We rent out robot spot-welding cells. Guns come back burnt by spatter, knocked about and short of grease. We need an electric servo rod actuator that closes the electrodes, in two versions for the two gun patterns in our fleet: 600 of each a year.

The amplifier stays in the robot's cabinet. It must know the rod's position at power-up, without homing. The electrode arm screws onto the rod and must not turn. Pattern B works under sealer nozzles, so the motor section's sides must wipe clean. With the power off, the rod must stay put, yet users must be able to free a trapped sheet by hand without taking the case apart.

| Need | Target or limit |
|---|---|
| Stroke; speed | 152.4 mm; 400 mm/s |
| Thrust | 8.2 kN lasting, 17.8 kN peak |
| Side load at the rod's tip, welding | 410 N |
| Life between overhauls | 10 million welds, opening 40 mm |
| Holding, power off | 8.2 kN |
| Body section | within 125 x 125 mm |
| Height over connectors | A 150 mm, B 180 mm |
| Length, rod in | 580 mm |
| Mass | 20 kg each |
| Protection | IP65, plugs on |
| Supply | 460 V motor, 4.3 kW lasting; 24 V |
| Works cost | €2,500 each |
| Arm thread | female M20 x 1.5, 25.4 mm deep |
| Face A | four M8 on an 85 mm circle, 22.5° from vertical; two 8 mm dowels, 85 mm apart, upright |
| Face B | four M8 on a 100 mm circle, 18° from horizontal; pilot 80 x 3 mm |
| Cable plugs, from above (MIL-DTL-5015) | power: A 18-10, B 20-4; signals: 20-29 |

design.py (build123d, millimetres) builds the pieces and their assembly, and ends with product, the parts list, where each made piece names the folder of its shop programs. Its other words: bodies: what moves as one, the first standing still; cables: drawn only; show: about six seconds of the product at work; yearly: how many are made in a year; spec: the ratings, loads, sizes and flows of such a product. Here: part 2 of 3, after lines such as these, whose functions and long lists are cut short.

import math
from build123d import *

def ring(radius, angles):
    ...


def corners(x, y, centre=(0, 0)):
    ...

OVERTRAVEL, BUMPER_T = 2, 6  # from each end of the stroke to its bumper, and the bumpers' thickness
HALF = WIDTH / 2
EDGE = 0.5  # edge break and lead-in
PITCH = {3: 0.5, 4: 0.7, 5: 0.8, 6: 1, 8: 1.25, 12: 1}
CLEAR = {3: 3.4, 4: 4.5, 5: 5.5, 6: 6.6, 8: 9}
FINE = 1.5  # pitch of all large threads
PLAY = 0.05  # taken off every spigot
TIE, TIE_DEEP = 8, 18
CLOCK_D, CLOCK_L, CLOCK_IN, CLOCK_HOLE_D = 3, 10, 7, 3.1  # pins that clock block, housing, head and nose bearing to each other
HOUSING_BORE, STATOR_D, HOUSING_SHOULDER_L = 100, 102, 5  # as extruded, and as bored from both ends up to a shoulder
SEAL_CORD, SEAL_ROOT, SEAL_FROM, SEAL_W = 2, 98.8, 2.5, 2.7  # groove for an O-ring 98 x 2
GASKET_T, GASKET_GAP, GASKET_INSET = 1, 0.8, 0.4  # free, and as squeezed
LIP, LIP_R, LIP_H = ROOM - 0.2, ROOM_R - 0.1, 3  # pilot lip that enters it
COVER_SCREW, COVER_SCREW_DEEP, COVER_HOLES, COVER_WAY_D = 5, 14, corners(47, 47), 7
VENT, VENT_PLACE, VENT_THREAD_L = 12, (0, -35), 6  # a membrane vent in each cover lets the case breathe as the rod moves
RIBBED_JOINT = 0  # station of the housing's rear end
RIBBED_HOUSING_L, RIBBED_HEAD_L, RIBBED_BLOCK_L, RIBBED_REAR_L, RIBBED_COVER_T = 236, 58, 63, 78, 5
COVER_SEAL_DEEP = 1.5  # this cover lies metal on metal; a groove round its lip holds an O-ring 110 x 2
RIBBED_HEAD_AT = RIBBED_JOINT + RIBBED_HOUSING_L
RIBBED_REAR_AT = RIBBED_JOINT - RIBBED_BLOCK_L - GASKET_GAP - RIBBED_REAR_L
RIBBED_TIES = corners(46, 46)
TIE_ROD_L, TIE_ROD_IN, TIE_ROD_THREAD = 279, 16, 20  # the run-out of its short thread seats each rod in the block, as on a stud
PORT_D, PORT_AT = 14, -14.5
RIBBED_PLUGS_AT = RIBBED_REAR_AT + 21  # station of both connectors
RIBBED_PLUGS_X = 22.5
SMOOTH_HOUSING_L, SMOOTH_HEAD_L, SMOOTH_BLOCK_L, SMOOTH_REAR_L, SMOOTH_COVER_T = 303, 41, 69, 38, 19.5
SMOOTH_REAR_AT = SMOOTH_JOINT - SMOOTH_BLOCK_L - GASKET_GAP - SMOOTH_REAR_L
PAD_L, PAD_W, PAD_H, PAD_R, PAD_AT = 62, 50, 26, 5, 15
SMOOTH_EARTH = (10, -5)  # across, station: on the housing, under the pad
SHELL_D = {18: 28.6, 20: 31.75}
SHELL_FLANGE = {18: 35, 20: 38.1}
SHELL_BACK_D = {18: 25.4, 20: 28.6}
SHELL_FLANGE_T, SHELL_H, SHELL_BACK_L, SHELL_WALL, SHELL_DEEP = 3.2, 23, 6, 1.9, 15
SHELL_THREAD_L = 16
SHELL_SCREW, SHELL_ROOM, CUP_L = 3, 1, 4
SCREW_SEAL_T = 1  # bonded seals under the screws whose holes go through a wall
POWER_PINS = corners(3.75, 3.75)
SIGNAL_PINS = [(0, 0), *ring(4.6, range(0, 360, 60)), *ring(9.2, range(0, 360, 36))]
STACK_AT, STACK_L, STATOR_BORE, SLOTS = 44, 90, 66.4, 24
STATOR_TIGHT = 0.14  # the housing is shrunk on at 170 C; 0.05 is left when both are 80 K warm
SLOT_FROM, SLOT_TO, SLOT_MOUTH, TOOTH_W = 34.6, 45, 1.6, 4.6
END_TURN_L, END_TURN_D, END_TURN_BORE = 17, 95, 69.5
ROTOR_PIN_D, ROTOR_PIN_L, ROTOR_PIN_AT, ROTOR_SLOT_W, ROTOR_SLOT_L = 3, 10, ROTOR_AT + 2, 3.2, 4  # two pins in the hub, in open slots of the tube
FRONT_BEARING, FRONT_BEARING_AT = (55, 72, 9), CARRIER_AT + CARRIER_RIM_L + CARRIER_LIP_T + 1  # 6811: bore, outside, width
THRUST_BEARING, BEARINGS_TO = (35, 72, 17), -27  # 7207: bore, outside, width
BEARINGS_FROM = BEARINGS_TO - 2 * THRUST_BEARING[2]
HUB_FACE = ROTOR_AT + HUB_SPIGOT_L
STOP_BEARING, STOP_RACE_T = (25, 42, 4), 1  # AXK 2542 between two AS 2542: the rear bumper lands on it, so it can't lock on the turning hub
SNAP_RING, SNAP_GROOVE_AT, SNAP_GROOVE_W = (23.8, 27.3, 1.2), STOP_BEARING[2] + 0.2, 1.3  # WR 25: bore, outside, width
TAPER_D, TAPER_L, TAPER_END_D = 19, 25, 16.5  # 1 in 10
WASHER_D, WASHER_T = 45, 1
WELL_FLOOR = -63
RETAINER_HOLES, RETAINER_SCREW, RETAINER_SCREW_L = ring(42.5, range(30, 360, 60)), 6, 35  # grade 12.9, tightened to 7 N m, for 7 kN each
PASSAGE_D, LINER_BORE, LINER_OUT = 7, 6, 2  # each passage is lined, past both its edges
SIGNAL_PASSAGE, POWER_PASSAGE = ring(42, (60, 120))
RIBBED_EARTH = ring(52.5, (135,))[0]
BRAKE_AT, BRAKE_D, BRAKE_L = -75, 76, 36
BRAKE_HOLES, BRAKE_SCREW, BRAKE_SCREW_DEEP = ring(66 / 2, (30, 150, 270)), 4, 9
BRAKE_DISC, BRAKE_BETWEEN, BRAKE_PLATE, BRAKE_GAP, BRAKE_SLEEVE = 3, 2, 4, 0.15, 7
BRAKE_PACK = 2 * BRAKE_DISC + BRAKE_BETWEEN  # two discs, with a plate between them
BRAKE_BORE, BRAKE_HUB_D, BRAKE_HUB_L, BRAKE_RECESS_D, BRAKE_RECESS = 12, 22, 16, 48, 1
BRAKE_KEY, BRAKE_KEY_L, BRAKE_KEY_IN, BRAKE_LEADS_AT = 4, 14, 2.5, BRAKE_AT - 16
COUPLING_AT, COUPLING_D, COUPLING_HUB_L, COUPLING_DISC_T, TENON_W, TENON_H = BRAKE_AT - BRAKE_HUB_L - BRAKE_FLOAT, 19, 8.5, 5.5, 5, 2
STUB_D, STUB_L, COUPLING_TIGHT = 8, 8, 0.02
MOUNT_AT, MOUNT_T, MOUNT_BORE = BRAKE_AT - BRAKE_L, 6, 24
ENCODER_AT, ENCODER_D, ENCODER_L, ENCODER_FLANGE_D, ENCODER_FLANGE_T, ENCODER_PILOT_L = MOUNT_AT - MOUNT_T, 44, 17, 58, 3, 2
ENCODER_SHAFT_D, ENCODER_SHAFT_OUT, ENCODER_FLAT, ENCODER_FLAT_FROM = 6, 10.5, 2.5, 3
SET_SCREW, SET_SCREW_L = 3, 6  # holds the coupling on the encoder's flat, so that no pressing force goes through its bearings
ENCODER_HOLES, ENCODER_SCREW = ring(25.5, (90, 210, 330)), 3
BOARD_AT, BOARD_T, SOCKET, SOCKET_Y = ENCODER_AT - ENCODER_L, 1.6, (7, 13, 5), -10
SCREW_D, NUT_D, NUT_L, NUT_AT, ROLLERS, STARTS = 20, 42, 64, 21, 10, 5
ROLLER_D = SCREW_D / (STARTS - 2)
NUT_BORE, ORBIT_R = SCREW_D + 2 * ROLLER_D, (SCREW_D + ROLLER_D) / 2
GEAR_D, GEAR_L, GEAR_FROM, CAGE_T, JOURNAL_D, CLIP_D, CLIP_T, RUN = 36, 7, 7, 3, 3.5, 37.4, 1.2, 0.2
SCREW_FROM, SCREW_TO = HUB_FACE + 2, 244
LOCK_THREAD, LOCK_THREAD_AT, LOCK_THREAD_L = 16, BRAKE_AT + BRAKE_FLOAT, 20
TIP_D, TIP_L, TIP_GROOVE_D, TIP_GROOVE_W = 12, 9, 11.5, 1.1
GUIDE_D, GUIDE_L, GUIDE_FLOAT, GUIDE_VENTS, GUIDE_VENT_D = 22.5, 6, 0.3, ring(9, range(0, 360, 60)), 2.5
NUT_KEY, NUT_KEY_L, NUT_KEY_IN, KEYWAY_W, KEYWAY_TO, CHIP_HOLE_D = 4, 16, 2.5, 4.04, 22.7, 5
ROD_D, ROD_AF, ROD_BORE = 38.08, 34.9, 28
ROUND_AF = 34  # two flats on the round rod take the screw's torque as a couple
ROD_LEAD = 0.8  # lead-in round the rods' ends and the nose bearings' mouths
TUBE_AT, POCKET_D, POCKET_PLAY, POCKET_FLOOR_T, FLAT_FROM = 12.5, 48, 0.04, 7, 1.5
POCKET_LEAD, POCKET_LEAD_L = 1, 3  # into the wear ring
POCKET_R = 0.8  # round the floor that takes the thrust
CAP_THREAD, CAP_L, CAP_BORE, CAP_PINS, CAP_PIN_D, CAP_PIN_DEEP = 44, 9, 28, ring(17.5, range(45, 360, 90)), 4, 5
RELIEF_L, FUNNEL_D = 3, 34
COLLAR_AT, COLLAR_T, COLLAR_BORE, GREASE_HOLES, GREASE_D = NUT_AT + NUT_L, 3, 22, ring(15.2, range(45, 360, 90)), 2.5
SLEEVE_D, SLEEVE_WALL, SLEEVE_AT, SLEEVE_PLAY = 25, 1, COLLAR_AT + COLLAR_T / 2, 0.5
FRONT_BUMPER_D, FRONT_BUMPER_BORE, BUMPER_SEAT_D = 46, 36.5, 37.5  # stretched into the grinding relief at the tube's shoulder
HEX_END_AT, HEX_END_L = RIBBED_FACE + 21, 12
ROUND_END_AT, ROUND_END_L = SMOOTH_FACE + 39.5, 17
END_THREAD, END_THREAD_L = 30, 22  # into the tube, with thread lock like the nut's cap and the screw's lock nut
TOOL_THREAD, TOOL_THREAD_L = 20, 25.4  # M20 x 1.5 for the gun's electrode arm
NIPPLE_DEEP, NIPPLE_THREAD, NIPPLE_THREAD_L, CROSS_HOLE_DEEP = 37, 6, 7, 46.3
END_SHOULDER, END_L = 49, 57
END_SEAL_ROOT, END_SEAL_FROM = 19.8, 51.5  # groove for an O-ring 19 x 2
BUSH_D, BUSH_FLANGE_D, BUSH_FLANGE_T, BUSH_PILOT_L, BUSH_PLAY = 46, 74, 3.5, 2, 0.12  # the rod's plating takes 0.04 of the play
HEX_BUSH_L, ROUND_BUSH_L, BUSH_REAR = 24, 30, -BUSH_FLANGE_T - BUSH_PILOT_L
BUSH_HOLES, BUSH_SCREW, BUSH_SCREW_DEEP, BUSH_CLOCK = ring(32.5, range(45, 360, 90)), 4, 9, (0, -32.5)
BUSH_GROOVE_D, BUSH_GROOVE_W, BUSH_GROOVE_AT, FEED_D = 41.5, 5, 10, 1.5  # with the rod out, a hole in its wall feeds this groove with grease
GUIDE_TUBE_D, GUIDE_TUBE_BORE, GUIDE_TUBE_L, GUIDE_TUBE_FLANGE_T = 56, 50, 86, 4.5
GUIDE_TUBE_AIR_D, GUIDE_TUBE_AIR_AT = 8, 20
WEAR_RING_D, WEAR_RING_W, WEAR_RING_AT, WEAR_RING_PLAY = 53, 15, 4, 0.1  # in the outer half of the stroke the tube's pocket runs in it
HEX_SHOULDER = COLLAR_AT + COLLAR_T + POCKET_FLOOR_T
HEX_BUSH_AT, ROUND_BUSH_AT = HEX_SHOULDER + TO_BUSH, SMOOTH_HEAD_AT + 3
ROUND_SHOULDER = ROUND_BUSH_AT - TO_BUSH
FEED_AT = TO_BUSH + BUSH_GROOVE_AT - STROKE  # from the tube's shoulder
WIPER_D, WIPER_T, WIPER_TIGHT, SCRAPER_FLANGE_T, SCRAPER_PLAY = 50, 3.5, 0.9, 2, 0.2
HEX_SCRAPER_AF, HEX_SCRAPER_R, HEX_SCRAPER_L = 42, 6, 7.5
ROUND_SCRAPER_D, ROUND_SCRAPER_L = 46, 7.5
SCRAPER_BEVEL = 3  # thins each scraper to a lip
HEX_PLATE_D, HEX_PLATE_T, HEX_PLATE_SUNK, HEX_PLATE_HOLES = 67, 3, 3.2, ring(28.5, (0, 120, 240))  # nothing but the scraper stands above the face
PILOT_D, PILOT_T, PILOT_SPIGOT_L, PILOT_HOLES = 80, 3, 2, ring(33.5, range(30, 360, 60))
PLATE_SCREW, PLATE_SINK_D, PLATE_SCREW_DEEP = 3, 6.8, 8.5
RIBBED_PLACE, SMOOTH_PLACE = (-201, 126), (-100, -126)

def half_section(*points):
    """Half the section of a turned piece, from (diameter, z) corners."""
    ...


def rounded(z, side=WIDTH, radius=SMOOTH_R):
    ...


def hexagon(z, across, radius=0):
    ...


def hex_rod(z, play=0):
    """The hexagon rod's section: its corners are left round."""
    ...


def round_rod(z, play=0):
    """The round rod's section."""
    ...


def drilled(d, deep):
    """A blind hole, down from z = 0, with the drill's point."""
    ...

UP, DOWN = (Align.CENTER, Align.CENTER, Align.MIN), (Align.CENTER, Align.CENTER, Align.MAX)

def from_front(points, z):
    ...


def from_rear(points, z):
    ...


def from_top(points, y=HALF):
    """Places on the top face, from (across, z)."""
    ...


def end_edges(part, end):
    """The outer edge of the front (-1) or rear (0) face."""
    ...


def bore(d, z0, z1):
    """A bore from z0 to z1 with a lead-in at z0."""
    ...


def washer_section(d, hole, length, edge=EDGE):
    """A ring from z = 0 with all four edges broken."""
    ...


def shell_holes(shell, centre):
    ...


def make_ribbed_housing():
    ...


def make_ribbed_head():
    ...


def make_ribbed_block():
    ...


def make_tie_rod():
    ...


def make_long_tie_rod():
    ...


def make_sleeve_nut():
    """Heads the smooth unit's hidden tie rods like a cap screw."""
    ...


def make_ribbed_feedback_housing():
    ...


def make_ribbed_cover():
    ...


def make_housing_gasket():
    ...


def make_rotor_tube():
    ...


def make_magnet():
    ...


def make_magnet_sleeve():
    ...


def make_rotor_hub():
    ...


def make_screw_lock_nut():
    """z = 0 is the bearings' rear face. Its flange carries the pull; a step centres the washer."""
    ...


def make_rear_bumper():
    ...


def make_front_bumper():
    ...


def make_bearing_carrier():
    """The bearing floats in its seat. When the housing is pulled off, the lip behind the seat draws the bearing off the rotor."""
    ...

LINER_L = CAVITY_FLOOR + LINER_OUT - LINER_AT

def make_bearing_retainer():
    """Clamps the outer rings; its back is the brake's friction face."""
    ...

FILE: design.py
def make_encoder_mount():
    pilot, pilot_l = BRAKE_RECESS_D - PLAY, BRAKE_RECESS - 0.2
    with BuildPart() as plate:
        revolve(half_section((0, -MOUNT_T), (BRAKE_D - 2 * EDGE, -MOUNT_T), (BRAKE_D, EDGE - MOUNT_T), (BRAKE_D, 0), (pilot, 0),
                             (pilot, pilot_l - 0.3), (pilot - 0.6, pilot_l), (0, pilot_l)), Axis.Z)
        revolve(bore(MOUNT_BORE, -MOUNT_T, pilot_l), Axis.Z, mode=Mode.SUBTRACT)
        with Locations(*from_front(BRAKE_HOLES, 0)):
            Cylinder(CLEAR[BRAKE_SCREW] / 2, MOUNT_T, align=DOWN, mode=Mode.SUBTRACT)
        with Locations(*from_front(ENCODER_HOLES, pilot_l)):
            Cylinder(ENCODER_SCREW / 2, MOUNT_T + pilot_l, align=DOWN, mode=Mode.SUBTRACT)
    return plate.part


# ================================================================ thrust tubes and what they carry
HEX_TUBE_L, ROUND_TUBE_L = HEX_END_AT - HEX_END_L - TUBE_AT, ROUND_END_AT - ROUND_END_L - TUBE_AT
CAP_THREAD_L, POCKET_L, KEY_Z = NUT_AT - TUBE_AT, COLLAR_AT + COLLAR_T - TUBE_AT, NUT_AT + NUT_L / 2 - TUBE_AT
TUBE_THREAD_L, CHIP_HOLE_Z = END_THREAD_L + 2, KEY_Z + NUT_KEY_L / 2 + CHIP_HOLE_D


def thrust_tube(length, shoulder):
    """As turned and drilled, without the rod's flats."""
    pocket, relief, funnel_to = NUT_D + POCKET_PLAY, CAP_THREAD + 0.2, shoulder - POCKET_FLOOR_T + 1
    with BuildPart() as tube:
        revolve(half_section((CAP_THREAD, 0), (POCKET_D - 2 * EDGE, 0), (POCKET_D, EDGE), (POCKET_D, shoulder - POCKET_LEAD_L), (POCKET_D - 2 * POCKET_LEAD, shoulder),
                             (BUMPER_SEAT_D, shoulder), (BUMPER_SEAT_D, shoulder + BUMPER_T), (ROD_D, shoulder + BUMPER_T),
                             (ROD_D, length - ROD_LEAD), (ROD_D - 2 * ROD_LEAD, length),
                             (END_THREAD, length), (END_THREAD, length - TUBE_THREAD_L), (END_THREAD + 0.2, length - TUBE_THREAD_L),
                             (END_THREAD + 0.2, length - TUBE_THREAD_L - RELIEF_L), (ROD_BORE, length - TUBE_THREAD_L - RELIEF_L),
                             (ROD_BORE, funnel_to + (FUNNEL_D - ROD_BORE) / 2), (FUNNEL_D, funnel_to), (FUNNEL_D, POCKET_L), (pocket, POCKET_L),
                             (pocket, CAP_THREAD_L + RELIEF_L), (relief, CAP_THREAD_L + RELIEF_L), (relief, CAP_THREAD_L), (CAP_THREAD, CAP_THREAD_L)), Axis.Z)
        fillet(tube.faces().filter_by(Plane.XY).sort_by_distance((0, 0, POCKET_L))[0].outer_wire().edges(), POCKET_R)
        Box(KEYWAY_TO, KEYWAY_W, CHIP_HOLE_Z, align=(Align.MIN, Align.CENTER, Align.MIN), mode=Mode.SUBTRACT)  # the wall shuts the nut's key in
        with Locations(Location((0, 0, CHIP_HOLE_Z), (0, 90, 0))):  # where the slotting tool runs out; grease comes through it to the wear ring
            Cylinder(CHIP_HOLE_D / 2, POCKET_D, align=UP, mode=Mode.SUBTRACT)
        with Locations(Location((0, 0, shoulder + FEED_AT), (0, 90, 0))):
            Cylinder(FEED_D / 2, ROD_D, align=UP, mode=Mode.SUBTRACT)
    return tube.part


def flat_cutter(across, start, end):
    """What is milled off for the flat toward +x, with the lead-in at its end."""
    x, out = across / 2, ROD_D
    with BuildPart() as cutter:
        with BuildSketch(Plane.XZ):
            Polygon((x, start), (out, start), (out, end), (x - ROD_LEAD, end), (x, end - ROD_LEAD), align=None)
        extrude(amount=ROD_D / 2, both=True)
    return cutter.part


HEX_FLATS, ROUND_FLATS = (6, 0), (2, 90)  # how many, and the first one's angle


def make_hex_thrust_tube():
    with BuildPart() as tube:
        add(thrust_tube(HEX_TUBE_L, HEX_SHOULDER - TUBE_AT))
        with PolarLocations(0, *HEX_FLATS):
            add(flat_cutter(ROD_AF, HEX_SHOULDER - TUBE_AT + FLAT_FROM, HEX_TUBE_L), mode=Mode.SUBTRACT)
    return tube.part


def make_round_thrust_tube():
    with BuildPart() as tube:
        add(thrust_tube(ROUND_TUBE_L, ROUND_SHOULDER - TUBE_AT))
        with PolarLocations(0, *ROUND_FLATS):
            add(flat_cutter(ROUND_AF, ROUND_SHOULDER - TUBE_AT + FLAT_FROM, ROUND_TUBE_L), mode=Mode.SUBTRACT)
    return tube.part


def make_nut_cap():
    with BuildPart() as cap:
        revolve(washer_section(CAP_THREAD, CAP_BORE, CAP_L, 1), Axis.Z)
        with Locations(*from_rear(CAP_PINS, 0)):  # for a pin spanner
            add(drilled(CAP_PIN_D, CAP_PIN_DEEP), mode=Mode.SUBTRACT)
    return cap.part


def make_sleeve_collar():
    d = NUT_D - PLAY
    with BuildPart() as collar:
        revolve(half_section((COLLAR_BORE, 0), (d, 0), (d, COLLAR_T - POCKET_R), (d - 2 * POCKET_R, COLLAR_T), (COLLAR_BORE, COLLAR_T)), Axis.Z)
        revolve(bore(SLEEVE_D + 0.2, COLLAR_T, SLEEVE_AT - COLLAR_AT), Axis.Z, mode=Mode.SUBTRACT)
        with Locations(*from_front(GREASE_HOLES, COLLAR_T)):
            Cylinder(GREASE_D / 2, COLLAR_T, align=DOWN, mode=Mode.SUBTRACT)
    return collar.part


SHORT_SLEEVE_L, LONG_SLEEVE_L = (face - END_SHOULDER - SLEEVE_AT - SLEEVE_PLAY for face in (HEX_END_AT, ROUND_END_AT))


def sleeve(length):
    hole, lead_in = SLEEVE_D - 2 * SLEEVE_WALL, 0.4
    with BuildPart() as tube:
        revolve(half_section((hole + 2 * lead_in, 0), (SLEEVE_D, 0), (SLEEVE_D, length), (hole + 2 * lead_in, length), (hole, length - 2 * lead_in), (hole, 2 * lead_in)), Axis.Z)
    return tube.part


def make_short_grease_sleeve():
    return sleeve(SHORT_SLEEVE_L)


def make_long_grease_sleeve():
    return sleeve(LONG_SLEEVE_L)


def make_guide_bush():
    with BuildPart() as bush:
        revolve(washer_section(GUIDE_D, TIP_D + 0.1, GUIDE_L - GUIDE_FLOAT, 0.3), Axis.Z)
        with Locations(*GUIDE_VENTS):  # for the air ahead of the screw
            Cylinder(GUIDE_VENT_D / 2, GUIDE_L, align=UP, mode=Mode.SUBTRACT)
    return bush.part


END_SPIGOT_D, END_RELIEF_D, GREASE_WAY_DEEP = SLEEVE_D - 2 * SLEEVE_WALL - 0.4, END_THREAD - 2.2, CROSS_HOLE_DEEP + 2


def rod_end_blank(length):
    """Its front face is z = 0. Grease goes from the nipple through the cross hole to the outside of the sleeve."""
    thread_to = length + END_THREAD_L
    steps = [(0, 0), (ROD_D - 2 * ROD_LEAD, 0), (ROD_D, ROD_LEAD), (ROD_D, length), (END_RELIEF_D, length), (END_RELIEF_D, length + RELIEF_L), (END_THREAD, length + RELIEF_L),
             (END_THREAD, thread_to - 1.2), (END_THREAD - 2.4, thread_to), (SLEEVE_D, thread_to), (SLEEVE_D, END_SHOULDER), (END_SPIGOT_D, END_SHOULDER),
             (END_SPIGOT_D, END_SEAL_FROM), (END_SEAL_ROOT, END_SEAL_FROM), (END_SEAL_ROOT, END_SEAL_FROM + SEAL_W), (END_SPIGOT_D, END_SEAL_FROM + SEAL_W),
             (END_SPIGOT_D, END_L - 1), (END_SPIGOT_D - 1, END_L), (0, END_L)]
    with BuildPart() as end:
        revolve(half_section(*[(d, -deep) for d, deep in steps]), Axis.Z)
        Cylinder(TOOL_THREAD / 2, TOOL_THREAD_L, align=DOWN, mode=Mode.SUBTRACT)
        Cylinder((TOOL_THREAD - FINE) / 2, NIPPLE_DEEP, align=DOWN, mode=Mode.SUBTRACT)
        Cylinder(NIPPLE_THREAD / 2, NIPPLE_DEEP + NIPPLE_THREAD_L, align=DOWN, mode=Mode.SUBTRACT)
        add(drilled(NIPPLE_THREAD - PITCH[NIPPLE_THREAD], GREASE_WAY_DEEP), mode=Mode.SUBTRACT)
        with Locations(*from_top([(0, -CROSS_HOLE_DEEP)], 0)):
            Cylinder(GREASE_D / 2, SLEEVE_D, align=UP, mode=Mode.SUBTRACT)
    return end.part


def rod_end(length, across, flats):
    """Its head has the rod's section: a spanner fits, and wiper and scraper slip over it. Its shoulder is faced to suit, so that the flats line up when it is tight."""
    with BuildPart() as end:
        add(rod_end_blank(length))
        with PolarLocations(0, *flats):
            add(flat_cutter(across, -length - RELIEF_L, 0), mode=Mode.SUBTRACT)
    return end.part


def make_hex_rod_end():
    return rod_end(HEX_END_L, ROD_AF, HEX_FLATS)


def make_round_rod_end():
    return rod_end(ROUND_END_L, ROUND_AF, ROUND_FLATS)


# ================================================================ noses
def bush_blank(length):
    """A nose bearing's outside; z = 0 is its flange's seat."""
    d, pilot = BUSH_D - PLAY, GUIDE_TUBE_BORE - PLAY
    with BuildPart() as bush:
        revolve(half_section((0, BUSH_REAR), (pilot - 2 * EDGE, BUSH_REAR), (pilot, BUSH_REAR + EDGE), (pilot, -BUSH_FLANGE_T),
                             (BUSH_FLANGE_D - 2 * EDGE, -BUSH_FLANGE_T), (BUSH_FLANGE_D, EDGE - BUSH_FLANGE_T), (BUSH_FLANGE_D, 0),
                             (d, 0), (d, length - 2 * EDGE), (d - 2 * EDGE, length), (0, length)), Axis.Z)
    return bush.part


def nose_bearing(way, length):
    with BuildPart() as bush:
        add(bush_blank(length))
        extrude(way, length - BUSH_REAR, mode=Mode.SUBTRACT)
        chamfer(bush.faces().filter_by(Plane.XY).sort_by(Axis.Z)[0].inner_wires()[0].edges(), ROD_LEAD)
        with Locations((0, 0, BUSH_GROOVE_AT)):
            Cylinder(BUSH_GROOVE_D / 2, BUSH_GROOVE_W, mode=Mode.SUBTRACT)
        with Locations(*BUSH_HOLES):
            Cylinder(CLEAR[BUSH_SCREW] / 2, BUSH_FLANGE_T, align=DOWN, mode=Mode.SUBTRACT)
        with Locations(BUSH_CLOCK):
            Cylinder(CLOCK_HOLE_D / 2, BUSH_FLANGE_T, align=DOWN, mode=Mode.SUBTRACT)
    return bush.part


def make_hex_nose_bearing():
    return nose_bearing(hexagon(BUSH_REAR, ROD_AF + BUSH_PLAY), HEX_BUSH_L)


def make_round_nose_bearing():
    return nose_bearing(round_rod(BUSH_REAR, BUSH_PLAY), ROUND_BUSH_L)


WEAR_GROOVE_FROM = WEAR_RING_AT - GUIDE_TUBE_L
WEAR_GROOVE_TO = WEAR_GROOVE_FROM + WEAR_RING_W + 0.2


def make_guide_tube():
    """z = 0 lies on the nose bearing's flange. It holds the rod's second guide, so that side load passes the roller nut by."""
    d, hole, rear = GUIDE_TUBE_D, GUIDE_TUBE_BORE, -GUIDE_TUBE_L
    with BuildPart() as tube:
        revolve(half_section((hole + 2 * EDGE, rear), (d - 2 * EDGE, rear), (d, rear + EDGE), (d, -GUIDE_TUBE_FLANGE_T), (BUSH_FLANGE_D - 2 * EDGE, -GUIDE_TUBE_FLANGE_T),
                             (BUSH_FLANGE_D, EDGE - GUIDE_TUBE_FLANGE_T), (BUSH_FLANGE_D, 0), (hole + 2 * EDGE, 0), (hole, -EDGE), (hole, WEAR_GROOVE_TO),
                             (WEAR_RING_D, WEAR_GROOVE_TO), (WEAR_RING_D, WEAR_GROOVE_FROM), (hole, WEAR_GROOVE_FROM), (hole, rear + EDGE)), Axis.Z)
        with Locations(*BUSH_HOLES):
            Cylinder(CLEAR[BUSH_SCREW] / 2, GUIDE_TUBE_FLANGE_T, align=DOWN, mode=Mode.SUBTRACT)
        with Locations(*from_top([(0, -GUIDE_TUBE_AIR_AT)], 0)):  # for the air ahead of the tube's pocket
            Cylinder(GUIDE_TUBE_AIR_D / 2, BUSH_FLANGE_D, mode=Mode.SUBTRACT)
    return tube.part


SCRAPER_FLANGE_D = WIPER_D - 0.5  # it centres itself on the rod


def make_hex_scraper():
    with BuildPart() as scraper:
        extrude(hexagon(0, HEX_SCRAPER_AF, HEX_SCRAPER_R), HEX_SCRAPER_L)
        chamfer(end_edges(scraper.part, -1), SCRAPER_BEVEL)
        Cylinder(SCRAPER_FLANGE_D / 2, SCRAPER_FLANGE_T, align=DOWN)
        extrude(hex_rod(-SCRAPER_FLANGE_T, SCRAPER_PLAY), SCRAPER_FLANGE_T + HEX_SCRAPER_L, mode=Mode.SUBTRACT)
    return scraper.part


def make_round_scraper():
    with BuildPart() as scraper:
        Cylinder(ROUND_SCRAPER_D / 2, ROUND_SCRAPER_L, align=UP)
        chamfer(end_edges(scraper.part, -1), SCRAPER_BEVEL)
        Cylinder(SCRAPER_FLANGE_D / 2, SCRAPER_FLANGE_T, align=DOWN)
        extrude(round_rod(-SCRAPER_FLANGE_T, SCRAPER_PLAY), SCRAPER_FLANGE_T + ROUND_SCRAPER_L, mode=Mode.SUBTRACT)
    return scraper.part


def make_hex_wiper_retainer():
    with BuildPart() as plate:
        Cylinder(HEX_PLATE_D / 2, HEX_PLATE_T, align=UP)
        chamfer(plate.edges().filter_by(GeomType.CIRCLE), EDGE)
        extrude(hexagon(0, HEX_SCRAPER_AF + 0.5, HEX_SCRAPER_R + 0.25), HEX_PLATE_T, mode=Mode.SUBTRACT)
        with Locations(*from_front(HEX_PLATE_HOLES, HEX_PLATE_T)):
            CounterSinkHole(CLEAR[PLATE_SCREW] / 2, PLATE_SINK_D / 2, HEX_PLATE_T, 90)
    return plate.part


def make_pilot_retainer():
    """Holds the wiper in, and centres the actuator in the gun."""
    hole, nose = ROUND_SCRAPER_D + 0.5, WIPER_D - PLAY
    with BuildPart() as plate:
        revolve(half_section((hole, -PILOT_SPIGOT_L), (nose - 0.6, -PILOT_SPIGOT_L), (nose, 0.3 - PILOT_SPIGOT_L), (nose, 0), (PILOT_D, 0), (PILOT_D, PILOT_T - EDGE),
                             (PILOT_D - 2 * EDGE, PILOT_T), (hole + 2 * EDGE, PILOT_T), (hole, PILOT_T - EDGE)), Axis.Z)
        with Locations(*from_front(PILOT_HOLES, PILOT_T)):
            CounterSinkHole(CLEAR[PLATE_SCREW] / 2, PLATE_SINK_D / 2, PILOT_T, 90)
    return plate.part


# ================================================================ bought: motor
def slot_outline(z, turn, liner, mouth):
    """One stator slot between teeth of even width, less its liner."""
    half = lambda r: r * math.tan(math.pi / SLOTS) - TOOTH_W / 2 - liner
    inner, outer = SLOT_FROM + liner, SLOT_TO - liner
    side = [(STATOR_BORE / 2 - 1, SLOT_MOUTH / 2), (inner - 0.4, SLOT_MOUTH / 2)] * mouth + [(inner, half(inner)), (outer, half(outer))]
    with BuildSketch(Plane.XY.offset(z).rotated((0, 0, turn))) as slot:
        Polygon(*[(x, -y) for x, y in side], *side[::-1], align=None)
    return slot.sketch


def skewed(liner, mouth, past):
    """What fills a slot: it turns by one slot pitch along the stack."""
    length = STACK_L + 2 * past
    with BuildPart() as bar:
        loft([slot_outline(length * k / 2 - past, 360 / SLOTS * k / 2, liner, mouth) for k in range(3)])
    return bar.part


def make_stator_stack():
    d = STATOR_D + STATOR_TIGHT
    with BuildPart() as stack:
        revolve(half_section((STATOR_BORE, 0), (d, 0), (d, STACK_L - EDGE), (d - 2 * EDGE, STACK_L), (STATOR_BORE, STACK_L)), Axis.Z)
        with PolarLocations(0, SLOTS):
            add(skewed(0, True, 1), mode=Mode.SUBTRACT)
    return stack.part


SWITCH_D, SWITCH_L = 6, 8


def make_stator_winding():
    with BuildPart() as winding:
        with BuildSketch(Plane.XZ):
            with Locations(*[((END_TURN_D + END_TURN_BORE) / 4, z) for z in (-END_TURN_L / 2 - 0.25, STACK_L + END_TURN_L / 2 + 0.25)]):
                RectangleRounded((END_TURN_D - END_TURN_BORE) / 2, END_TURN_L - 0.5, 3)
        revolve(axis=Axis.Z)
        with PolarLocations(0, SLOTS):
            add(skewed(0.5, False, 2))
        with Locations((*SIGNAL_PASSAGE, -END_TURN_L)):  # the thermal switch lies in the end turns
            Cylinder(SWITCH_D / 2, SWITCH_L - 1, align=UP, mode=Mode.SUBTRACT)
    return winding.part


def make_thermal_switch():
    with BuildPart() as switch:
        Cylinder(SWITCH_D / 2, SWITCH_L, align=DOWN)
    return switch.part


# ================================================================ bought: bearings
def ball_size(size):
    return 0.3 * (size[1] - size[0])


def inner_ring(size, balls):
    """With its balls and their cage."""
    d, outside, width = size
    pitch, ball = (d + outside) / 2, ball_size(size)
    with BuildPart() as race:
        revolve(washer_section(pitch - 0.65 * ball, d, width, min(0.08 * width, 1)), Axis.Z)
        with Locations((0, 0, width / 2)):
            with PolarLocations(pitch / 2, balls):
                Sphere(ball / 2)
        revolve(half_section(*[(pitch + i * 0.15 * ball, width / 2 + j * 0.6 * ball) for i, j in corners(1, 1)]), Axis.Z)
    return race.part


def outer_ring(size, contact):
    """contact: an angular contact ring, whose shoulder at z = 0 is relieved."""
    d, outside, width = size
    pitch, ball = (d + outside) / 2, ball_size(size)
    with BuildPart() as race:
        revolve(washer_section(outside, pitch + 0.65 * ball, width, min(0.08 * width, 1)), Axis.Z)
        with Locations((0, 0, width / 2)):
            Torus(pitch / 2, ball / 2 + 0.02, mode=Mode.SUBTRACT)
        if contact:
            Cylinder((pitch + 0.92 * ball) / 2, width / 2, align=UP, mode=Mode.SUBTRACT)
    return race.part


def make_thrust_bearing_inner():
    return inner_ring(THRUST_BEARING, 13)


def make_thrust_bearing_outer():
    return outer_ring(THRUST_BEARING, True)


def make_front_bearing_inner():
    return inner_ring(FRONT_BEARING, 22)


def make_front_bearing_outer():
    return outer_ring(FRONT_BEARING, False)


STOP_NEEDLES, NEEDLE_D, NEEDLE_L = 24, STOP_BEARING[2] - 2 * STOP_RACE_T, 5


def make_stop_bearing_washer():
    with BuildPart() as race:
        revolve(washer_section(STOP_BEARING[1], STOP_BEARING[0], STOP_RACE_T, 0.2), Axis.Z)
    return race.part


def make_stop_bearing_cage():
    """With its needles; z = 0 is their middle."""
    hole, d, _ = STOP_BEARING
    with BuildPart() as cage:
        Cylinder(d / 2 - 0.2, 0.7 * NEEDLE_D)
        Cylinder(hole / 2 + 0.1, NEEDLE_D, mode=Mode.SUBTRACT)
        with PolarLocations((hole + d) / 4, STOP_NEEDLES):
            Cylinder(NEEDLE_D / 2, NEEDLE_L, rotation=(0, 90, 0))
    return cage.part


def split_ring(hole, d, width, gap, slant=0):
    with BuildPart() as band:
        add(plain_ring(hole, d, width))
        with Locations(Location((0, d / 2, width / 2), (0, slant, 0))):
            Box(gap, d, 4 * width, mode=Mode.SUBTRACT)
    return band.part


def make_stop_snap_ring():
    return split_ring(*SNAP_RING, 3)


def make_wear_ring():
    return split_ring(POCKET_D + WEAR_RING_PLAY, WEAR_RING_D, WEAR_RING_W, 2.5, 30)


# ================================================================ bought: roller screw set (threads and teeth at their pitch diameters)
def key_shape(width, length, edge=0):
    """DIN 6885 A; without its edge breaks it is the keyway."""
    with BuildPart() as key:
        with BuildSketch():
            SlotOverall(length, width)
        extrude(amount=width)
        if edge:
            chamfer([*end_edges(key.part, 0), *end_edges(key.part, -1)], edge)
    return key.part


def make_nut_key():
    return key_shape(NUT_KEY, NUT_KEY_L, 0.2)


def make_brake_key():
    return key_shape(BRAKE_KEY, BRAKE_KEY_L, 0.2)


BRAKE_KEY_PLACE = from_top([(0, BRAKE_AT - BRAKE_HUB_L / 2)], BRAKE_BORE / 2 - BRAKE_KEY_IN)[0] * Rot(0, 0, 90)
NUT_KEY_PLACE = Rot(0, 0, -90) * from_top([(0, NUT_L / 2)], NUT_D / 2 - NUT_KEY_IN)[0] * Rot(0, 0, 90)


def make_roller_screw():
    """z is the station. Its ends are ground to drawing."""
    stub, groove = COUPLING_AT - STUB_L, SCREW_TO + GUIDE_L
    cone = lambda s: TAPER_D + (s - HUB_FACE) * (TAPER_D - TAPER_END_D) / TAPER_L
    neck = HUB_FACE - TAPER_L
    with BuildPart() as screw:
        revolve(half_section((0, stub), (STUB_D - 1, stub), (STUB_D, stub + EDGE), (STUB_D, COUPLING_AT), (BRAKE_BORE - 1, COUPLING_AT),
                             (BRAKE_BORE, COUPLING_AT + EDGE), (BRAKE_BORE, LOCK_THREAD_AT), (LOCK_THREAD - 2, LOCK_THREAD_AT), (LOCK_THREAD, LOCK_THREAD_AT + 1),
                             (LOCK_THREAD, neck), (cone(neck), neck), (cone(SCREW_FROM), SCREW_FROM), (SCREW_D, SCREW_FROM + EDGE),
                             (SCREW_D, SCREW_TO - 1), (SCREW_D - 2, SCREW_TO), (TIP_D, SCREW_TO), (TIP_D, groove), (TIP_GROOVE_D, groove),
                             (TIP_GROOVE_D, groove + TIP_GROOVE_W), (TIP_D, groove + TIP_GROOVE_W), (TIP_D, SCREW_TO + TIP_L - EDGE),
                             (TIP_D - 1, SCREW_TO + TIP_L), (0, SCREW_TO + TIP_L)), Axis.Z)
        with Locations(BRAKE_KEY_PLACE):
            add(key_shape(BRAKE_KEY, BRAKE_KEY_L), mode=Mode.SUBTRACT)
    return screw.part


CAGE_FROM = GEAR_FROM - RUN - CAGE_T
CLIP_FROM = CAGE_FROM - RUN - CLIP_T


def make_roller_nut():
    end = [(GEAR_D, 0), (GEAR_D, CLIP_FROM), (CLIP_D, CLIP_FROM), (CLIP_D, CLIP_FROM + CLIP_T), (GEAR_D, CLIP_FROM + CLIP_T),
           (GEAR_D, GEAR_FROM + GEAR_L), (NUT_BORE, GEAR_FROM + GEAR_L)]
    with BuildPart() as nut:
        revolve(half_section(*end[::-1], (NUT_D - 1, 0), (NUT_D, EDGE), (NUT_D, NUT_L - EDGE), (NUT_D - 1, NUT_L), *[(d, NUT_L - z) for d, z in end]), Axis.Z)
        with Locations(NUT_KEY_PLACE):
            add(key_shape(NUT_KEY, NUT_KEY_L), mode=Mode.SUBTRACT)
    return nut.part


def make_roller():
    d = ROLLER_D - 0.06
    end = [(0, CAGE_FROM), (JOURNAL_D, CAGE_FROM), (JOURNAL_D, GEAR_FROM), (d - 0.3, GEAR_FROM), (d - 0.3, GEAR_FROM + GEAR_L), (d, GEAR_FROM + GEAR_L + RUN)]
    with BuildPart() as roller:
        revolve(half_section(*end, *[(d, NUT_L - z) for d, z in end[::-1]]), Axis.Z)
    return roller.part


def make_ring_gear():
    with BuildPart() as gear:
        revolve(washer_section(GEAR_D, NUT_BORE, GEAR_L, RUN), Axis.Z)
    return gear.part


def make_cage_plate():
    with BuildPart() as plate:
        with BuildSketch():
            Circle((GEAR_D - 0.1) / 2)
            Circle(SCREW_D / 2 + 0.4, mode=Mode.SUBTRACT)
            with PolarLocations(ORBIT_R, ROLLERS):
                Circle((JOURNAL_D + 0.04) / 2, mode=Mode.SUBTRACT)
        extrude(amount=CAGE_T)
    return plate.part


def make_cage_clip():
    with BuildPart() as clip:
        with BuildSketch():
            Circle(CLIP_D / 2)
            Circle(NUT_BORE / 2, mode=Mode.SUBTRACT)
            Rectangle(4, CLIP_D, align=(Align.CENTER, Align.MIN), mode=Mode.SUBTRACT)
        extrude(amount=CLIP_T)
    return clip.part


def make_circlip():
    """DIN 471, 12 x 1."""
    inner, back, lug, gap, wide = TIP_GROOVE_D / 2, 1.8, 3.3, 3.3, 3.4
    with BuildPart() as clip:
        with BuildSketch():
            with Locations((0, 0.2 * back)):
                Circle(inner + 0.8 * back)
            with Locations(*[(x * (gap + wide) / 2, -0.6 * inner) for x in (-1, 1)]):
                Rectangle(wide, inner + lug, align=(Align.CENTER, Align.MAX))
            Circle(inner + lug, mode=Mode.INTERSECT)
            Circle(inner, mode=Mode.SUBTRACT)
            Rectangle(gap, inner + 2 * lug, align=(Align.CENTER, Align.MAX), mode=Mode.SUBTRACT)
            with Locations(*ring(inner + lug / 2, (243, 297))):
                Circle(0.85, mode=Mode.SUBTRACT)
        extrude(amount=1)
    return clip.part


# ================================================================ bought: brake, coupling and encoder (each reaches back from z = 0)
def make_brake_body():
    coil = BRAKE_PACK + BRAKE_PLATE + BRAKE_GAP
    with BuildPart() as body:
        revolve(half_section((BRAKE_HUB_D + 1, -coil), (BRAKE_HUB_D + 1, BRAKE_RECESS - BRAKE_L), (BRAKE_RECESS_D, BRAKE_RECESS - BRAKE_L),
                             (BRAKE_RECESS_D, -BRAKE_L), (BRAKE_D - 1.5, -BRAKE_L), (BRAKE_D, 0.75 - BRAKE_L), (BRAKE_D, -coil)), Axis.Z)
        with Locations(*BRAKE_HOLES):
            Cylinder(BRAKE_SLEEVE / 2, coil, align=DOWN)
            Cylinder(4.3 / 2, BRAKE_L, align=DOWN, mode=Mode.SUBTRACT)
    return body.part


def brake_plate(deep, thickness):
    """It slides on the body's three sleeves."""
    with BuildPart() as plate:
        with BuildSketch(Plane.XY.offset(-deep)):
            Circle(BRAKE_D / 2 - 0.5)
            Circle(BRAKE_HUB_D / 2 + 0.5, mode=Mode.SUBTRACT)
            with Locations(*BRAKE_HOLES):
                Circle(BRAKE_SLEEVE / 2 + 0.05, mode=Mode.SUBTRACT)
        extrude(amount=-thickness)
    return plate.part


def make_brake_armature():
    return brake_plate(BRAKE_PACK, BRAKE_PLATE)


def make_brake_middle_plate():
    return brake_plate(BRAKE_DISC, BRAKE_BETWEEN)


def make_brake_disc():
    with BuildPart() as disc:
        Cylinder(BRAKE_HUB_D / 2, BRAKE_HUB_L, align=DOWN)
        with Locations((0, 0, 0), (0, 0, BRAKE_DISC - BRAKE_PACK)):  # both discs slide on the hub's splines
            Cylinder(math.hypot(*BRAKE_HOLES[0]) - BRAKE_SLEEVE / 2 - 1, BRAKE_DISC, align=DOWN)
        Cylinder(BRAKE_BORE / 2, BRAKE_HUB_L, align=DOWN, mode=Mode.SUBTRACT)
        Box(BRAKE_KEY, BRAKE_BORE / 2 + 1.8, BRAKE_HUB_L, align=(Align.CENTER, Align.MIN, Align.MAX), mode=Mode.SUBTRACT)
    return disc.part


def coupling_hub(hole):
    with BuildPart() as hub:
        Cylinder(COUPLING_D / 2, COUPLING_HUB_L + TENON_H, align=DOWN)
        with Locations(*[(0, y * (TENON_W + COUPLING_D) / 2, -COUPLING_HUB_L) for y in (-1, 1)]):
            Box(COUPLING_D, COUPLING_D, TENON_H, align=DOWN, mode=Mode.SUBTRACT)
        Cylinder(hole / 2, COUPLING_HUB_L + TENON_H, align=DOWN, mode=Mode.SUBTRACT)
    return hub.part


def make_coupling_screw_hub():
    return coupling_hub(STUB_D - COUPLING_TIGHT)

def make_coupling_encoder_hub():
    with BuildPart() as hub:
        add(coupling_hub(ENCODER_SHAFT_D + 0.02))
        with Locations(Location((0, 0, -COUPLING_HUB_L / 2), (0, -90, 0))):
            Cylinder(SET_SCREW / 2, COUPLING_D, align=UP, mode=Mode.SUBTRACT)
    return hub.part


def make_coupling_disc():
    with BuildPart() as disc:
        Cylinder(COUPLING_D / 2, COUPLING_DISC_T, align=DOWN)
        Box(COUPLING_D, TENON_W, TENON_H, align=DOWN, mode=Mode.SUBTRACT)
        with Locations((0, 0, -COUPLING_DISC_T)):
            Box(TENON_W, COUPLING_D, TENON_H, align=UP, mode=Mode.SUBTRACT)
    return disc.part


CODE_DISC_D, CODE_DISC_T, CODE_DISC_Z = 34, 1.5, 4 - ENCODER_L


def make_encoder_case():
    room = CODE_DISC_Z + 0.1
    with BuildPart() as case:
        revolve(half_section((ENCODER_SHAFT_D + 0.04, ENCODER_PILOT_L), (ENCODER_SHAFT_D + 0.04, room), (ENCODER_D - 6, room), (ENCODER_D - 6, -ENCODER_L),
                             (ENCODER_D, -ENCODER_L), (ENCODER_D, -ENCODER_FLANGE_T), (ENCODER_FLANGE_D, -ENCODER_FLANGE_T), (ENCODER_FLANGE_D, 0),
                             (MOUNT_BORE - PLAY, 0), (MOUNT_BORE - PLAY, ENCODER_PILOT_L - EDGE), (MOUNT_BORE - PLAY - 1, ENCODER_PILOT_L)), Axis.Z)
        with Locations(*ENCODER_HOLES):
            Cylinder(CLEAR[ENCODER_SCREW] / 2, ENCODER_FLANGE_T, align=DOWN, mode=Mode.SUBTRACT)
    return case.part


def make_encoder_shaft():
    """With its code disc."""
    with BuildPart() as shaft:
        revolve(half_section((0, CODE_DISC_Z - CODE_DISC_T), (CODE_DISC_D, CODE_DISC_Z - CODE_DISC_T), (CODE_DISC_D, CODE_DISC_Z), (ENCODER_SHAFT_D, CODE_DISC_Z),
                             (ENCODER_SHAFT_D, ENCODER_SHAFT_OUT - EDGE), (ENCODER_SHAFT_D - 1, ENCODER_SHAFT_OUT), (0, ENCODER_SHAFT_OUT)), Axis.Z)
        with Locations((0, ENCODER_FLAT, ENCODER_FLAT_FROM)):
            Box(ENCODER_SHAFT_D, ENCODER_SHAFT_D, ENCODER_SHAFT_OUT, align=(Align.CENTER, Align.MIN, Align.MIN), mode=Mode.SUBTRACT)
    return shaft.part


SOCKET_X, SOCKET_Z, PLUG_OUT = 13, -BOARD_T - SOCKET[2] / 2, 4


def plug_shape(tight):
    with BuildPart() as plug:
        with Locations((SOCKET_X - SOCKET[0] / 2 + 1.5, SOCKET_Y, SOCKET_Z)):
            Box(SOCKET[0] - 1.5 + PLUG_OUT, SOCKET[1] - 2 + tight, SOCKET[2] - 1.4, align=(Align.MIN, Align.CENTER, Align.CENTER))
            with Locations((0, 2, -(SOCKET[2] - 1.4) / 2)):  # key
                Box(SOCKET[0] - 1.5 + PLUG_OUT, 1.5, 0.7, align=(Align.MIN, Align.CENTER, Align.MAX))
    return plug.part


def make_encoder_plug():
    return plug_shape(0.04)


def make_encoder_board():
    with BuildPart() as board:
        Cylinder(ENCODER_D / 2, BOARD_T, align=DOWN)
        with Locations((0, 12, 0)):  # read head, over the code track
            Box(7, 6, 1.5, align=UP)
        with Locations((-4, 3, -BOARD_T)):  # interpolator
            Box(10, 10, 1.4, align=DOWN)
        with Locations((9, 9, -BOARD_T), (-9, -11, -BOARD_T), (-3, 15, -BOARD_T)):  # line driver, memory, regulator
            Box(5, 4, 1.6, align=DOWN)
        with Locations((SOCKET_X, SOCKET_Y, SOCKET_Z)):
            Box(*SOCKET)
        add(plug_shape(0), mode=Mode.SUBTRACT)
    return board.part


# ================================================================ bought: connectors (z = 0 under the flange)
def flange(size):
    with BuildSketch() as plate:
        RectangleRounded(SHELL_FLANGE[size], SHELL_FLANGE[size], 4)
        with Locations(*shell_holes(size, (0, 0))):
            Circle(3.2 / 2, mode=Mode.SUBTRACT)
    return plate.sketch


def contacts(pins, d):
    """Pins in front, solder cups behind."""
    with BuildPart() as set_of_pins:
        with Locations(*from_front(pins, -SHELL_BACK_L - CUP_L)):
            Cylinder(d / 2, CUP_L + SHELL_BACK_L + SHELL_H - 4, align=UP)
        fillet(set_of_pins.edges().group_by(Axis.Z)[-1], 0.4 * d)
        with Locations(*pins):  # collars, which the insert holds
            Cylinder(d / 2 + 0.5, 3)
    return set_of_pins.part


def receptacle(size, pins, d):
    outside, neck = SHELL_D[size], SHELL_H - SHELL_THREAD_L
    with BuildPart() as shell:
        extrude(flange(size), SHELL_FLANGE_T)
        revolve(half_section((0, -SHELL_BACK_L), (SHELL_BACK_D[size], -SHELL_BACK_L), (SHELL_BACK_D[size], 1), (outside - 1.4, 1), (outside - 1.4, neck),
                             (outside, neck + 0.7), (outside, SHELL_H - 0.7), (outside - 1.4, SHELL_H), (outside - 2 * SHELL_WALL, SHELL_H), (outside - 2 * SHELL_WALL, SHELL_H - SHELL_DEEP), (0, SHELL_H - SHELL_DEEP)), Axis.Z)
        with Locations((0, outside / 2 - SHELL_WALL, SHELL_H - SHELL_DEEP)):  # key
            Box(2.2, 2, SHELL_DEEP - 2, align=UP)
        add(contacts(pins, d), mode=Mode.SUBTRACT)
    return shell.part


POWER_PIN_D, SIGNAL_PIN_D = 2.4, 1.6


def make_power_receptacle_18():
    return receptacle(18, POWER_PINS, POWER_PIN_D)


def make_power_receptacle_20():
    return receptacle(20, POWER_PINS, POWER_PIN_D)


def make_feedback_receptacle():
    return receptacle(20, SIGNAL_PINS, SIGNAL_PIN_D)


def make_power_contacts():
    return contacts(POWER_PINS, POWER_PIN_D)


def make_feedback_contacts():
    return contacts(SIGNAL_PINS, SIGNAL_PIN_D)


def receptacle_gasket(size):
    with BuildPart() as gasket:
        extrude(flange(size), GASKET_T)
        Cylinder((SHELL_BACK_D[size] + SHELL_ROOM) / 2, GASKET_T, align=UP, mode=Mode.SUBTRACT)
    return gasket.part


LUG_T, LUG_X, LUG_H, LUG_L, BARREL_R = 0.8, 6.4, 10, 12, 2.1


def earth_lug(barrel, length):
    with BuildPart() as lug:
        with BuildSketch():
            Circle(4)
            Rectangle(LUG_X, 4, align=(Align.MIN, Align.CENTER))
            Circle(4.3 / 2, mode=Mode.SUBTRACT)
        extrude(amount=LUG_T)
        with Locations(barrel):
            Cylinder(BARREL_R, length, align=UP)
    return lug.part


def make_upright_earth_lug():
    return earth_lug(Pos(LUG_X, 0, 0), LUG_H)


def make_straight_earth_lug():
    return earth_lug(Location((LUG_X - 1, 0, BARREL_R + 0.1), (0, 90, 0)), LUG_L - LUG_X + 1)


# ================================================================ bought: seals and fasteners
def o_ring(centre_d, cord):
    with BuildPart() as seal:
        Torus(centre_d / 2, cord / 2)
    return seal.part


def make_cover_o_ring():
    """Stretched round the ribbed cover's lip."""
    with BuildPart() as seal:
        with BuildSketch(Plane.XZ):
            with Locations(((LIP + SEAL_CORD) / 2, 0)):
                Circle(SEAL_CORD / 2)
        sweep(path=rounded(0, LIP + SEAL_CORD, LIP_R + SEAL_CORD / 2).wire())
    return seal.part


def wiper(way):
    with BuildPart() as seal:
        Cylinder((WIPER_D + WIPER_TIGHT) / 2, WIPER_T, align=DOWN)
        extrude(way, -WIPER_T, mode=Mode.SUBTRACT)
        revolve(half_section((WIPER_D - 9, 0), (WIPER_D - 7.5, -2), (WIPER_D - 5.5, -2), (WIPER_D - 4, 0)), Axis.Z, mode=Mode.SUBTRACT)  # frees the lip
    return seal.part


def make_hex_wiper():
    return wiper(hexagon(0, ROD_AF - WIPER_TIGHT, 7))


def make_round_wiper():
    return wiper(round_rod(0, -WIPER_TIGHT))


SOCKET_AF = {3: 2.5, 4: 3, 5: 4, 6: 5}
CAP_HEAD_D = {3: 5.5, 4: 7, 5: 8.5, 6: 10}


def shank(d, length):
    return [(0, -length), (0.8 * d, -length), (d, 0.1 * d - length)]


def cap_screw(d, length):
    """ISO 4762."""
    with BuildPart() as screw:
        revolve(half_section(*shank(d, length), (d, 0), (CAP_HEAD_D[d], 0), (CAP_HEAD_D[d], 0.9 * d), (CAP_HEAD_D[d] - 0.2 * d, d), (0, d)), Axis.Z)
        extrude(hexagon(d, SOCKET_AF[d]), -0.55 * d, mode=Mode.SUBTRACT)
    return screw.part


def countersunk_screw(d, length):
    """ISO 10642."""
    with BuildPart() as screw:
        revolve(half_section(*shank(d, length), (d, -0.62 * d), (2.24 * d, 0), (0, 0)), Axis.Z)
        extrude(hexagon(0, 2 * d / 3), -0.4 * d, mode=Mode.SUBTRACT)
    return screw.part


def set_screw(d, length):
    """ISO 4026."""
    with BuildPart() as screw:
        revolve(half_section(*shank(d, length), (d, 0), (0, 0)), Axis.Z)
        extrude(hexagon(0, d / 2), -0.7 * d, mode=Mode.SUBTRACT)
    return screw.part


def make_tie_rod_nut():
    """ISO 7040, M8."""
    across, high, collar = 13, 6.8, 2.4
    with BuildPart() as body:
        extrude(hexagon(0, across), high)
        revolve(half_section((TIE, 0), (across, 0), (1.2 * across, 0.07 * across), (1.2 * across, high - 0.07 * across), (across, high), (TIE, high)), Axis.Z, mode=Mode.INTERSECT)
        revolve(half_section((TIE, high), (across - 0.8, high), (across - 0.8, high + collar / 2), (across - 2.6, high + collar), (TIE, high + collar)), Axis.Z)
    return body.part


TIE_WASHER_T, SHIM_T, SPRING_WASHER_T = 1.6, 1, 0.9


def plain_ring(hole, d, length):
    with BuildPart() as washer:
        revolve(half_section((hole, 0), (d, 0), (d, length), (hole, length)), Axis.Z)
    return washer.part


def make_earth_washer():
    """DIN 127 B, M4, pressed flat."""
    with BuildPart() as washer:
        add(plain_ring(4.6, 7.6, SPRING_WASHER_T))
        with Locations(Location((3.8, 0, SPRING_WASHER_T / 2), (30, 0, 0))):
            Box(3.8, 0.28, 4 * SPRING_WASHER_T, mode=Mode.SUBTRACT)
    return washer.part


def make_rotor_pin():
    """ISO 8752, as it sits in its hole."""
    wall = 0.6
    with BuildPart() as pin:
        Cylinder(ROTOR_PIN_D / 2, ROTOR_PIN_L, align=DOWN)
        chamfer(pin.edges().filter_by(GeomType.CIRCLE), wall, wall / 2)
        Cylinder(ROTOR_PIN_D / 2 - wall, ROTOR_PIN_L, align=DOWN, mode=Mode.SUBTRACT)
        Box(0.36, ROTOR_PIN_D, ROTOR_PIN_L, align=(Align.CENTER, Align.MAX, Align.MAX), mode=Mode.SUBTRACT)
    return pin.part


def make_clocking_pin():
    """ISO 2338."""
    with BuildPart() as pin:
        Cylinder(CLOCK_D / 2, CLOCK_L, align=UP)
        chamfer(pin.edges().filter_by(GeomType.CIRCLE), 0.1 * CLOCK_D)
    return pin.part


def make_vent():
    """With the cap over its membrane."""
    with BuildPart() as vent:
        Cylinder(VENT / 2, VENT_THREAD_L, align=DOWN)
        chamfer(vent.edges().group_by(Axis.Z)[0], 0.6)
        extrude(hexagon(0, 16, 1), 2.5)
        revolve(half_section((0, 2.5), (13, 2.5), (13, 3.5), (15.5, 3.5), (15.5, 5), (13.5, 6), (0, 6)), Axis.Z)
        Cylinder(3.5, VENT_THREAD_L, align=DOWN, mode=Mode.SUBTRACT)
    return vent.part


def make_grease_nipple():
    """DIN 71412 A, M6."""
    with BuildPart() as nipple:
        Cylinder(NIPPLE_THREAD / 2, 5.5, align=DOWN)
        chamfer(nipple.edges().group_by(Axis.Z)[0], 0.6)
        extrude(hexagon(0, 7), 3)
        revolve(half_section((0, 3), (6, 3), (4.9, 4.4), (4.9, 5.8), (6.5, 6.8), (6.5, 7.9), (3.2, 10.5), (0, 10.5)), Axis.Z)
        with Locations((0, 0, 10.5)):
            Cylinder(1, 1, mode=Mode.SUBTRACT)
            with Locations((0, 0, -0.9)):
                Sphere(0.9)  # the ball that closes it
        with Locations((0, 0, 3)):
            Cylinder(1.25, 8.5, align=DOWN, mode=Mode.SUBTRACT)
    return nipple.part


# ================================================================ where things go
RIBBED, SMOOTH = (Plane((*place, HALF), x_dir=(0, 1, 0), z_dir=(1, 0, 0)).location for place in (RIBBED_PLACE, SMOOTH_PLACE))
UNITS = (RIBBED, SMOOTH)
TURNED_ROUND = Rot(0, 180, 0)


def at(station, turn=0):
    return Location((0, 0, station), (0, 0, turn))


def both(*places):
    """The same places in the ribbed and then the smooth unit."""
    return [unit * place for unit in UNITS for place in places]


def mirrored(start, station, length):
    """Two places, one from each end of something that begins at start."""
    return at(start + station), at(start + length - station) * TURNED_ROUND


PAD_TOP = HALF + GASKET_GAP + PAD_H
SQUEEZED = Pos(0, 0, (GASKET_GAP - GASKET_T) / 2)  # a gasket is drawn free, into both its faces
SOCKET_PLACES = {  # unit, across, station, height of the flange's underside
    "ribbed power": (RIBBED, -RIBBED_PLUGS_X, RIBBED_PLUGS_AT, HALF + GASKET_GAP),
    "ribbed feedback": (RIBBED, RIBBED_PLUGS_X, RIBBED_PLUGS_AT, HALF + GASKET_GAP),
    "smooth power": (SMOOTH, 0, PAD_AT, PAD_TOP + GASKET_GAP),
    "smooth feedback": (SMOOTH, 0, SMOOTH_REAR_AT + SMOOTH_REAR_L / 2, HALF + GASKET_GAP),
}
SOCKETS = {name: unit * from_top([(x, s)], y)[0] for name, (unit, x, s, y) in SOCKET_PLACES.items()}
RIBBED_LUG = RIBBED * from_rear([RIBBED_EARTH], WELL_FLOOR)[0] * Rot(0, 0, -42)
SMOOTH_LUG = SMOOTH * from_top([SMOOTH_EARTH])[0] * Rot(0, 0, -90)
LUG_ENDS = {"ribbed power": RIBBED_LUG * Pos(LUG_X, 0, LUG_H), "smooth power": SMOOTH_LUG * Pos(LUG_L, 0, BARREL_R + 0.1)}
BUSHES = (RIBBED * at(HEX_BUSH_AT), SMOOTH * at(ROUND_BUSH_AT))
RIBBED_COVER_AT, SMOOTH_COVER_AT = RIBBED_REAR_AT, SMOOTH_REAR_AT - GASKET_GAP
SEAL_MIDDLE = SEAL_FROM + SEAL_W / 2
COUPLING_END = COUPLING_AT - 2 * COUPLING_HUB_L - COUPLING_DISC_T


def clock_places(unit, clock, joint, head_at, bush_at):
    """The pins in the block, in the head, and under the nose bearing's flange."""
    return [unit * p for p in (*from_front([clock], joint - CLOCK_IN), *from_rear([clock], head_at + CLOCK_IN), *from_rear([BUSH_CLOCK], bush_at + CLOCK_IN))]


if __name__ == "__main__":
    short_tie, m8_washer, tie_nut = make_tie_rod(), plain_ring(8.4, 16, TIE_WASHER_T), make_tie_rod_nut()
    long_tie, shim, socket_nut = make_long_tie_rod(), plain_ring(12, 18, SHIM_T), make_sleeve_nut()
    m3, m3_short, m4, m4_short, m6 = cap_screw(3, 10), cap_screw(3, 8), cap_screw(4, 16), cap_screw(4, 8), cap_screw(RETAINER_SCREW, RETAINER_SCREW_L)
    m3_seal, m4_seal, liner = plain_ring(3.6, 7.5, SCREW_SEAL_T), plain_ring(4.5, 7, SCREW_SEAL_T), plain_ring(LINER_BORE, PASSAGE_D - 2 * PLAY, LINER_L)
    pad_screw, brake_screw, ribbed_cover_screw, smooth_cover_screw = cap_screw(4, 30), cap_screw(4, 50), cap_screw(5, 95), cap_screw(5, 65)
    countersunk, lock_nut, clock_pin, vent = countersunk_screw(PLATE_SCREW, 10), make_screw_lock_nut(), make_clocking_pin(), make_vent()
    rotor_pin, earth_washer, grub = make_rotor_pin(), make_earth_washer(), set_screw(SET_SCREW, SET_SCREW_L)
    housing_seal, end_seal = o_ring((SEAL_ROOT + STATOR_D) / 2, SEAL_CORD), o_ring((END_SEAL_ROOT + SLEEVE_D - 2 * SLEEVE_WALL) / 2, SEAL_CORD)
    front_bumper, rear_bumper, gasket = make_front_bumper(), make_rear_bumper(), make_housing_gasket()
    stop_cage, stop_washer, snap_ring = make_stop_bearing_cage(), make_stop_bearing_washer(), make_stop_snap_ring()
    guide_tube, wear_ring, band = make_guide_tube(), make_wear_ring(), make_magnet_sleeve()
    stack, winding, switch, carrier = make_stator_stack(), make_stator_winding(), make_thermal_switch(), make_bearing_carrier()
    rotor, magnet, hub, washer, retainer = make_rotor_tube(), make_magnet(), make_rotor_hub(), plain_ring(THRUST_BEARING[0], WASHER_D, WASHER_T), make_bearing_retainer()
    thrust_inner, thrust_outer, front_inner, front_outer = make_thrust_bearing_inner(), make_thrust_bearing_outer(), make_front_bearing_inner(), make_front_bearing_outer()
    screw, roller_nut, roller, ring_gear, cage_plate, cage_clip = make_roller_screw(), make_roller_nut(), make_roller(), make_ring_gear(), make_cage_plate(), make_cage_clip()
    nut_key, cap, collar, guide, circlip, nipple = make_nut_key(), make_nut_cap(), make_sleeve_collar(), make_guide_bush(), make_circlip(), make_grease_nipple()
    brake_body, armature, middle_plate, brake_disc, brake_key = make_brake_body(), make_brake_armature(), make_brake_middle_plate(), make_brake_disc(), make_brake_key()
    screw_hub, coupling_disc, encoder_hub, mount = make_coupling_screw_hub(), make_coupling_disc(), make_coupling_encoder_hub(), make_encoder_mount()
    encoder_case, encoder_shaft, encoder_board, encoder_plug = make_encoder_case(), make_encoder_shaft(), make_encoder_board(), make_encoder_plug()
    feedback_shell, feedback_pins, power_pins, gasket_20 = make_feedback_receptacle(), make_feedback_contacts(), make_power_contacts(), receptacle_gasket(20)
    socket_screws = [place * p for place, size in zip(SOCKETS.values(), (18, 20, 20, 20)) for p in from_front(shell_holes(size, (0, 0)), SHELL_FLANGE_T)]
    port, under_flange = RIBBED * from_top([(0, PORT_AT)])[0], at(-GASKET_GAP) * SQUEEZED
    back_to_back = mirrored(BEARINGS_FROM, 0, 2 * THRUST_BEARING[2])
    rod_ends = (RIBBED * at(HEX_END_AT), SMOOTH * at(ROUND_END_AT))

    assembly = Compound(children=[
        RIBBED * at(RIBBED_JOINT) * make_ribbed_housing(),  # Ribbed housing-1
        RIBBED * at(RIBBED_HEAD_AT) * make_ribbed_head(),  # Ribbed head-1
        RIBBED * make_ribbed_block(),  # Ribbed bearing block-1
        RIBBED * at(RIBBED_REAR_AT) * make_ribbed_feedback_housing(),  # Ribbed feedback housing-1
        RIBBED * at(RIBBED_COVER_AT) * make_ribbed_cover(),  # Ribbed cover-1
        RIBBED * at(RIBBED_COVER_AT - COVER_SEAL_DEEP / 2) * make_cover_o_ring(),  # Cover O-ring-1
        *[RIBBED * p * ribbed_cover_screw for p in from_rear(COVER_HOLES, RIBBED_COVER_AT - RIBBED_COVER_T)],  # Ribbed cover screw
        *[RIBBED * p * short_tie for p in from_front(RIBBED_TIES, RIBBED_JOINT - TIE_ROD_IN)],  # Tie rod
